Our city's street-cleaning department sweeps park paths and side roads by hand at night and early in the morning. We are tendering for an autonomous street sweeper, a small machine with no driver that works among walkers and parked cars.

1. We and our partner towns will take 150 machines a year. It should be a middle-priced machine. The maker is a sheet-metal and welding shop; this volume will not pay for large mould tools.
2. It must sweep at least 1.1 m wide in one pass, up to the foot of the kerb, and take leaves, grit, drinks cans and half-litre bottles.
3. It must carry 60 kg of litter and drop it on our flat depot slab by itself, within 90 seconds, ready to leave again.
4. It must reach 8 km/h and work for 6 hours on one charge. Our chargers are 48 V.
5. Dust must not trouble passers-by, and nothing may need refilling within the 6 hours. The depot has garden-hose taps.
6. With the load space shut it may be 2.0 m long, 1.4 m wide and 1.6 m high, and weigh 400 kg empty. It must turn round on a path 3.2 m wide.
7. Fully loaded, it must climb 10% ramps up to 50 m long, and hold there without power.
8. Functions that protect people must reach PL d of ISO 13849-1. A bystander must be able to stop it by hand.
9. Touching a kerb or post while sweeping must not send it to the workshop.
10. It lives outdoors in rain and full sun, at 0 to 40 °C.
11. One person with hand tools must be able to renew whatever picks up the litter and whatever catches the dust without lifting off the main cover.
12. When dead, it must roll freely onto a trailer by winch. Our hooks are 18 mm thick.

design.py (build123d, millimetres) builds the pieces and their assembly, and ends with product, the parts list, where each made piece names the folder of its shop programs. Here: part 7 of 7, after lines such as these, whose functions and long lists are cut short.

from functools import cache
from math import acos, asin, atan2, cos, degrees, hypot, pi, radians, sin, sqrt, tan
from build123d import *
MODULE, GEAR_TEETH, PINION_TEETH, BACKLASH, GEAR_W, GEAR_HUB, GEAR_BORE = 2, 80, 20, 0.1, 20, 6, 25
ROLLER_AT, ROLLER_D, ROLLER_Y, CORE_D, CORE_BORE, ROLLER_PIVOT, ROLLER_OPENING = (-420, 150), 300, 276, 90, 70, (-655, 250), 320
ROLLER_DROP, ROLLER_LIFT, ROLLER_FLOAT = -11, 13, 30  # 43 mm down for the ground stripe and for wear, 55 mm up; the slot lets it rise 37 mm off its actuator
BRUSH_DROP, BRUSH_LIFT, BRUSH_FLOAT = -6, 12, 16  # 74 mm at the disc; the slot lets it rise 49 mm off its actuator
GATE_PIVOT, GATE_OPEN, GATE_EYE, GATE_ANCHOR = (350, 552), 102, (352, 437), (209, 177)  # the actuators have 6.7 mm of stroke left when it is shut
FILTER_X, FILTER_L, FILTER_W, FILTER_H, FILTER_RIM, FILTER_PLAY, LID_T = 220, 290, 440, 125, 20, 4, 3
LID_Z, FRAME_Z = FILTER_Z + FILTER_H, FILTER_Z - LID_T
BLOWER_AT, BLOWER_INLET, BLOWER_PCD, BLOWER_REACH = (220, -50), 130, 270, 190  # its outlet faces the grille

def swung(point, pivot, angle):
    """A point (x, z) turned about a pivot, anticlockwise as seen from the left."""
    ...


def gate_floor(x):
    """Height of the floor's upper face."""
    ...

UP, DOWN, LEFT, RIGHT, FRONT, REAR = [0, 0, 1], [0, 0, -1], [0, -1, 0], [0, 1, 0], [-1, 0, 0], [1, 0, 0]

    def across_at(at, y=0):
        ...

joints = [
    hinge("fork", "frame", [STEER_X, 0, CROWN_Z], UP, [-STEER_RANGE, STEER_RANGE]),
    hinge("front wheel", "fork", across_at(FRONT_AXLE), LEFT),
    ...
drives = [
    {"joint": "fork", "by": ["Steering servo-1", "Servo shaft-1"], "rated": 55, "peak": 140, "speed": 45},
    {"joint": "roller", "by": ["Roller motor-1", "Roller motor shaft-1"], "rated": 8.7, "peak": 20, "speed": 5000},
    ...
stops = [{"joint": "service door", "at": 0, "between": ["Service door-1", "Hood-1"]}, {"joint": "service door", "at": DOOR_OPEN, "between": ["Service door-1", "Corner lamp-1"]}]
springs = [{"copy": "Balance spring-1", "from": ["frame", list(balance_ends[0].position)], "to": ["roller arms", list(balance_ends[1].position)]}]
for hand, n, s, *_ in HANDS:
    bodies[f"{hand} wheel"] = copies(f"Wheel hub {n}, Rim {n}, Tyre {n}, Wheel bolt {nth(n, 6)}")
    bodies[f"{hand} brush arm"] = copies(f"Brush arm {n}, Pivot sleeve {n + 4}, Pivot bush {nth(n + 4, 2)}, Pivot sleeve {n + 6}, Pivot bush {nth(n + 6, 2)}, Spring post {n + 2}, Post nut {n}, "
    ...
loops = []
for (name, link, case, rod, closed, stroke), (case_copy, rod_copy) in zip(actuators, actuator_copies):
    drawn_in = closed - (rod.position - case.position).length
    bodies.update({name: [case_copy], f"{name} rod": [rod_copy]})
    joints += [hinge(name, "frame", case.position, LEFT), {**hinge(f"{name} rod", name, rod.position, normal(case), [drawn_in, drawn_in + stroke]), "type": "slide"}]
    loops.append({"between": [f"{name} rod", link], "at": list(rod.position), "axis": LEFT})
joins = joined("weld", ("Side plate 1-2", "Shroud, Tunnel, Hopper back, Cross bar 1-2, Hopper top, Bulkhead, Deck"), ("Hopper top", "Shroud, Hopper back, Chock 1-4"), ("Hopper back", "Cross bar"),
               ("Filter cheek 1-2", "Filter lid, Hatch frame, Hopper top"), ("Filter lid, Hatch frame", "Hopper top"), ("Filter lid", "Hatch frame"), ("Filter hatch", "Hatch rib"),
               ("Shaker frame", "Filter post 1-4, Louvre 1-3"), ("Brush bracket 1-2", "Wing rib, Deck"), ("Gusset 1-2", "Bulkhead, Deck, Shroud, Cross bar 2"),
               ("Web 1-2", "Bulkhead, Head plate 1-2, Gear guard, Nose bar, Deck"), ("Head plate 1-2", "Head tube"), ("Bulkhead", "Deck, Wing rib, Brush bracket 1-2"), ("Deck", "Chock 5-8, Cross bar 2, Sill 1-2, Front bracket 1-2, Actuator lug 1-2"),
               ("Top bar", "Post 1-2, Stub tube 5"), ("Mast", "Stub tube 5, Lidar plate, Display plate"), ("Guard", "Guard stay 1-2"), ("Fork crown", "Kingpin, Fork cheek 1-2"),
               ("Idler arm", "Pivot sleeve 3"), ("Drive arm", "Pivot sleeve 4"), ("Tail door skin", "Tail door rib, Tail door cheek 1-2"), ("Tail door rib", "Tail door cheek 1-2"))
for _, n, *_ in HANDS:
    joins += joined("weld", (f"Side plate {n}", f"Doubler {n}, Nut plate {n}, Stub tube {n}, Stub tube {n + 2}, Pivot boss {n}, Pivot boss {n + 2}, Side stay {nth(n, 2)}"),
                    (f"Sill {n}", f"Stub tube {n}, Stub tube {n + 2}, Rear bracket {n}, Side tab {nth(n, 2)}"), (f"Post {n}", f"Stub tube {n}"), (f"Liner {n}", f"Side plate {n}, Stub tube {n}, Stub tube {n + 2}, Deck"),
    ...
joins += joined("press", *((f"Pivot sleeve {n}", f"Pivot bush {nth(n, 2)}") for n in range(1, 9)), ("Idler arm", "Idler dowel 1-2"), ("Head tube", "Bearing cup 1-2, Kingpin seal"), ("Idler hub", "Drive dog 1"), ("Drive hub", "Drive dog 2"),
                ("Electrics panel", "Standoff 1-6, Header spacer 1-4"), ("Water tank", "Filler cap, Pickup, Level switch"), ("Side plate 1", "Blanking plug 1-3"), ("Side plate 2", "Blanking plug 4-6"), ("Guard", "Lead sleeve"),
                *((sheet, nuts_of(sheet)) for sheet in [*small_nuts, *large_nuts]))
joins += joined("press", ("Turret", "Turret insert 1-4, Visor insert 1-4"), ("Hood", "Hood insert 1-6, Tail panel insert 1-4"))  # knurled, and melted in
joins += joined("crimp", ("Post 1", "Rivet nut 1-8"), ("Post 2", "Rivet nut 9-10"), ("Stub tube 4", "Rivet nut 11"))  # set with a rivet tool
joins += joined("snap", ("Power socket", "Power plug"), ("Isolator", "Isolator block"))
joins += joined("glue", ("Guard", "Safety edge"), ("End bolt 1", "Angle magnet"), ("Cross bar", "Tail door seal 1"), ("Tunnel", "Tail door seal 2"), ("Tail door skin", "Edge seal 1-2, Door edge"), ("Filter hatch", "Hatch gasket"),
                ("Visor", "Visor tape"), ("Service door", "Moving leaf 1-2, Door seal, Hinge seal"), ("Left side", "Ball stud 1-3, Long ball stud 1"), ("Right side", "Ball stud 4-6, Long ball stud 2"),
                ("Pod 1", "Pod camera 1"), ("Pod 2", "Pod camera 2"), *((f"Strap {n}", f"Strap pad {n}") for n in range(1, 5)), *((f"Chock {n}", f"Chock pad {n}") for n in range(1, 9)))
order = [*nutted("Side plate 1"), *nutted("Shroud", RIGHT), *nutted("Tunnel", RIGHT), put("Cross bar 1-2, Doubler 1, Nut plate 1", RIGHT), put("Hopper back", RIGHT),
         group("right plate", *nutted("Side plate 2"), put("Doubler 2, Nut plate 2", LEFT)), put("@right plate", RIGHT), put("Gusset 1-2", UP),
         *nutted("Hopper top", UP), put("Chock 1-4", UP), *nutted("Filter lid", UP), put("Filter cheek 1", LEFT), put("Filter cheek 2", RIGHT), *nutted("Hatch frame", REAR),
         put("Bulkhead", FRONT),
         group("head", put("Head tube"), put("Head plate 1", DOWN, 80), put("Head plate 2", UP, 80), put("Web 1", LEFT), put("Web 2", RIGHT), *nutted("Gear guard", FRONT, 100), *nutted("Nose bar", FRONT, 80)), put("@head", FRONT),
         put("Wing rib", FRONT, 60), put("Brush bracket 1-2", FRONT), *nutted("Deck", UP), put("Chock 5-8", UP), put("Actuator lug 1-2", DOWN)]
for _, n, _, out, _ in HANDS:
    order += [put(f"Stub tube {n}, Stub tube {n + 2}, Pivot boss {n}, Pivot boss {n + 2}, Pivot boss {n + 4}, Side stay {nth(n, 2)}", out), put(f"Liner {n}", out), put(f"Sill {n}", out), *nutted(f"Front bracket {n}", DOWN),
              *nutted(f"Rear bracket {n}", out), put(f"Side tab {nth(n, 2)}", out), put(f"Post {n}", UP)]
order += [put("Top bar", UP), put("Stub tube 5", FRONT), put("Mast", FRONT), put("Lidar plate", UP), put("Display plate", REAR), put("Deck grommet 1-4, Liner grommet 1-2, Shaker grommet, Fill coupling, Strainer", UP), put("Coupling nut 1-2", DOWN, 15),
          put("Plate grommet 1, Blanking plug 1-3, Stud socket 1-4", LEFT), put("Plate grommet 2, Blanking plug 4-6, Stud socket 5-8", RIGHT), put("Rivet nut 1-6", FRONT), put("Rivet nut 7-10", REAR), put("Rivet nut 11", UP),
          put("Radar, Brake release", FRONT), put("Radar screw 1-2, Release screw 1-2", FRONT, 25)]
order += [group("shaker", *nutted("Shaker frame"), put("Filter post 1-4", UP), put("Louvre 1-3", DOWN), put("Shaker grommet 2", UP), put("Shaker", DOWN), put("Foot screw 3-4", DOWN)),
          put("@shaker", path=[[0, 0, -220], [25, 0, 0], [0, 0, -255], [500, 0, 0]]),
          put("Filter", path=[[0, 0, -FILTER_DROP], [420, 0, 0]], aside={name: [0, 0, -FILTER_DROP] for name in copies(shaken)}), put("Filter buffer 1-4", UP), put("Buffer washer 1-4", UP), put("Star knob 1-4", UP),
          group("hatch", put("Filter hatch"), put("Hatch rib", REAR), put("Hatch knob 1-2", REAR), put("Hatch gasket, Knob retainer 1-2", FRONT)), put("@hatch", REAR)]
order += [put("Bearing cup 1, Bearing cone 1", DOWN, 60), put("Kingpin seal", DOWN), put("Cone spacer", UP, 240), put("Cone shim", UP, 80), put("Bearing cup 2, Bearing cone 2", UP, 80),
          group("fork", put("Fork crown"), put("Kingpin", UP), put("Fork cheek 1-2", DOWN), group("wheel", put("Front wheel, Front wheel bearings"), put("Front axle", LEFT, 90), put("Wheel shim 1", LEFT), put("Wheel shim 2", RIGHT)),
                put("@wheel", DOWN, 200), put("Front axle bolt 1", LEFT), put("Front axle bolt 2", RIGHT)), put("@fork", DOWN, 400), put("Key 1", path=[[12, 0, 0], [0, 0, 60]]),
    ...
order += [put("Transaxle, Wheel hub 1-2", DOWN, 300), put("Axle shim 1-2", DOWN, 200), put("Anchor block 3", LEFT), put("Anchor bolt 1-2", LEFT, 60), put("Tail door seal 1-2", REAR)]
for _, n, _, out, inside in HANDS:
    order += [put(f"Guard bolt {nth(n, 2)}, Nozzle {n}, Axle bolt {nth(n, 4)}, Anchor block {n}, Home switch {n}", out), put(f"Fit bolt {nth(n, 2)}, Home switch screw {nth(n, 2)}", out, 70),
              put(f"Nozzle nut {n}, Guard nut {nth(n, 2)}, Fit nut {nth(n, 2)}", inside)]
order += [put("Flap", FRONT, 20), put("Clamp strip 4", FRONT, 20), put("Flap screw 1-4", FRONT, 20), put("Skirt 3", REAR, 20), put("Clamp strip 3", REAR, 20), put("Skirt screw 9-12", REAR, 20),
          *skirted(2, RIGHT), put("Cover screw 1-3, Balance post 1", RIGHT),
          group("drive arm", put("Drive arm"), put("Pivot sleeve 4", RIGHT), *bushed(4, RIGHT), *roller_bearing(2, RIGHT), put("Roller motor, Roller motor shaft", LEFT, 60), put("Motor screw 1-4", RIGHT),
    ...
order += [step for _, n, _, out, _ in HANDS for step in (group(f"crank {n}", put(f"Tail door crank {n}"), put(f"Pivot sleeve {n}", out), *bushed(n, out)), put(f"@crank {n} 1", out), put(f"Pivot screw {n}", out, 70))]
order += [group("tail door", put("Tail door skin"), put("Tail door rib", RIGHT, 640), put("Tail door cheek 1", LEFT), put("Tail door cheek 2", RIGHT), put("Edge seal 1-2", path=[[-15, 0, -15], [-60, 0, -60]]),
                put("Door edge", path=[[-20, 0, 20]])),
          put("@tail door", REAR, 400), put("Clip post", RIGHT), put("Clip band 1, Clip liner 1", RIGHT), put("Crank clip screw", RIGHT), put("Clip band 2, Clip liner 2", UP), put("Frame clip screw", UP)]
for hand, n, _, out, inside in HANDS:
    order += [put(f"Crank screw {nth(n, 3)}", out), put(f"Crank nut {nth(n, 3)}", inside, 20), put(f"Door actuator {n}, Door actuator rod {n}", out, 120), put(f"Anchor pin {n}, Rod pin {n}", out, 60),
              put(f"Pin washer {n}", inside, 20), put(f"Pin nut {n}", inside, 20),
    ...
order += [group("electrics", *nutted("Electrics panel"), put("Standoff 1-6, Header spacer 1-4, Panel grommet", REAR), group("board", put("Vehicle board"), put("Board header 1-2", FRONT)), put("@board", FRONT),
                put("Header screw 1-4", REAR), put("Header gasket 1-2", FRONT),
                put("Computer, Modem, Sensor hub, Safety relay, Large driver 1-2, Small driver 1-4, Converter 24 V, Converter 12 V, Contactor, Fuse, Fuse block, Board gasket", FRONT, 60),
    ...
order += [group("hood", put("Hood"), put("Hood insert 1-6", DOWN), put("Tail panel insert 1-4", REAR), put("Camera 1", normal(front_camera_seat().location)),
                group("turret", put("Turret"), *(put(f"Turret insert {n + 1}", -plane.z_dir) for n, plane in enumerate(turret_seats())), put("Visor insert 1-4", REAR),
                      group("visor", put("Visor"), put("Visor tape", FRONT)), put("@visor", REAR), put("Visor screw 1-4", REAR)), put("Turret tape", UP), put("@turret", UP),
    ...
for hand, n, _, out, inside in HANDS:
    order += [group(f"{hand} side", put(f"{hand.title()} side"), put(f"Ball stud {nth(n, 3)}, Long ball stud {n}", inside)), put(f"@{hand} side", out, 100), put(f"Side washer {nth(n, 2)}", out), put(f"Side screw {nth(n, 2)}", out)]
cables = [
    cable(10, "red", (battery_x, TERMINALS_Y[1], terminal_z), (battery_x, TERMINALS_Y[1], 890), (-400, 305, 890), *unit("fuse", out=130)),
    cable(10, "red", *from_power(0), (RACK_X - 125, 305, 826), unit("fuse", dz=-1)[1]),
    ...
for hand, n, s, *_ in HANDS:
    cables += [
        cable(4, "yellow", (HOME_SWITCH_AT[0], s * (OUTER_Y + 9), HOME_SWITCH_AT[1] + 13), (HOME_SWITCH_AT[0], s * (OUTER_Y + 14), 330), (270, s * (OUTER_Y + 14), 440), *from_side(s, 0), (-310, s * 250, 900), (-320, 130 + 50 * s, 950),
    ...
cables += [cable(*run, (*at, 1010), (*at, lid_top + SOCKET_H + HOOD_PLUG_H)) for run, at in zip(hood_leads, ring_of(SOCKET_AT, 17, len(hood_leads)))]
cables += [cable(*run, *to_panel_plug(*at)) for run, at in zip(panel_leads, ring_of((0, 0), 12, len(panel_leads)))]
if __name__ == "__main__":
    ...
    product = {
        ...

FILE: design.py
        "joins": joins,
        "joints": joints,
        "loops": loops,
        "couples": [{"follows": "steering pinion", "drive": "fork", "ratio": -GEAR_TEETH / PINION_TEETH, "between": ["Steering pinion-1", "Steering gear-1"]},
                    {"follows": "roller motor", "drive": "roller", "between": ["Motor pulley-1", "Roller pulley-1"], "belt": "Belt-1"}],
        "stops": stops,
        "springs": springs,
        "drives": drives,

        "tools": [{"on": "Tail door skin-1", "at": across_at(swung((260, gate_floor(260)), GATE_PIVOT, GATE_OPEN)), "payload_kg": 60}],  # a full hopper, an estimate; it slides off as the door opens
        "rolls": {"along": FRONT, "wheels": [["left wheel", "Tyre-1"], ["right wheel", "Tyre-2"], ["front wheel", "Front wheel-1"]]},
        "carries": [{"on": ["Hopper top-1"], "newtons": 250}, {"on": ["Tunnel-1"], "newtons": 600}],  # water, litter
        "cables": cables,
        "order": order,
        "show": [{"move": {"tail door": -GATE_OPEN}, "seconds": 1.2},
                 {"move": {"roll": 500, "left brush": -360, "right brush": 360, "roller": 720, "fan": 1080}, "seconds": 1.4, "steady": True},
                 {"move": {"roll": 750, "left brush": -540, "right brush": 540, "roller": 1080, "fan": 1620, "left brush swing": 20, "right brush swing": 20}, "seconds": 0.7, "steady": True},
                 {"move": {"fork": 45, "left brush swing": 0, "right brush swing": 0, "left brush arm": BRUSH_LIFT, "right brush arm": BRUSH_LIFT, "roller arms": ROLLER_LIFT}, "seconds": 1},
                 {"move": {"fork": 0, "roll": 0}, "seconds": 1},
                 {"move": {"tail door": 0, "left brush arm": 0, "right brush arm": 0, "roller arms": 0}, "seconds": 1.3}],
        "spec": {"size": [2100, 1222, 1434], "grams": 320000, "volts": 48, "watts": 760, "run_hours": 6,
                 "flows": [{"of": "air", "bar": 0.01, "in": [ROLLER_AT[0], 0, 330], "out": [FILTER_X, 0, FRAME_Z - 15], "bore": 40},
                           {"of": "air", "bar": 0.01, "in": [FILTER_X, 0, LID_Z - 10], "out": [BLOWER_AT[0] + 150, BLOWER_AT[1] - 80, LID_Z + 45], "bore": 15}]},
    }
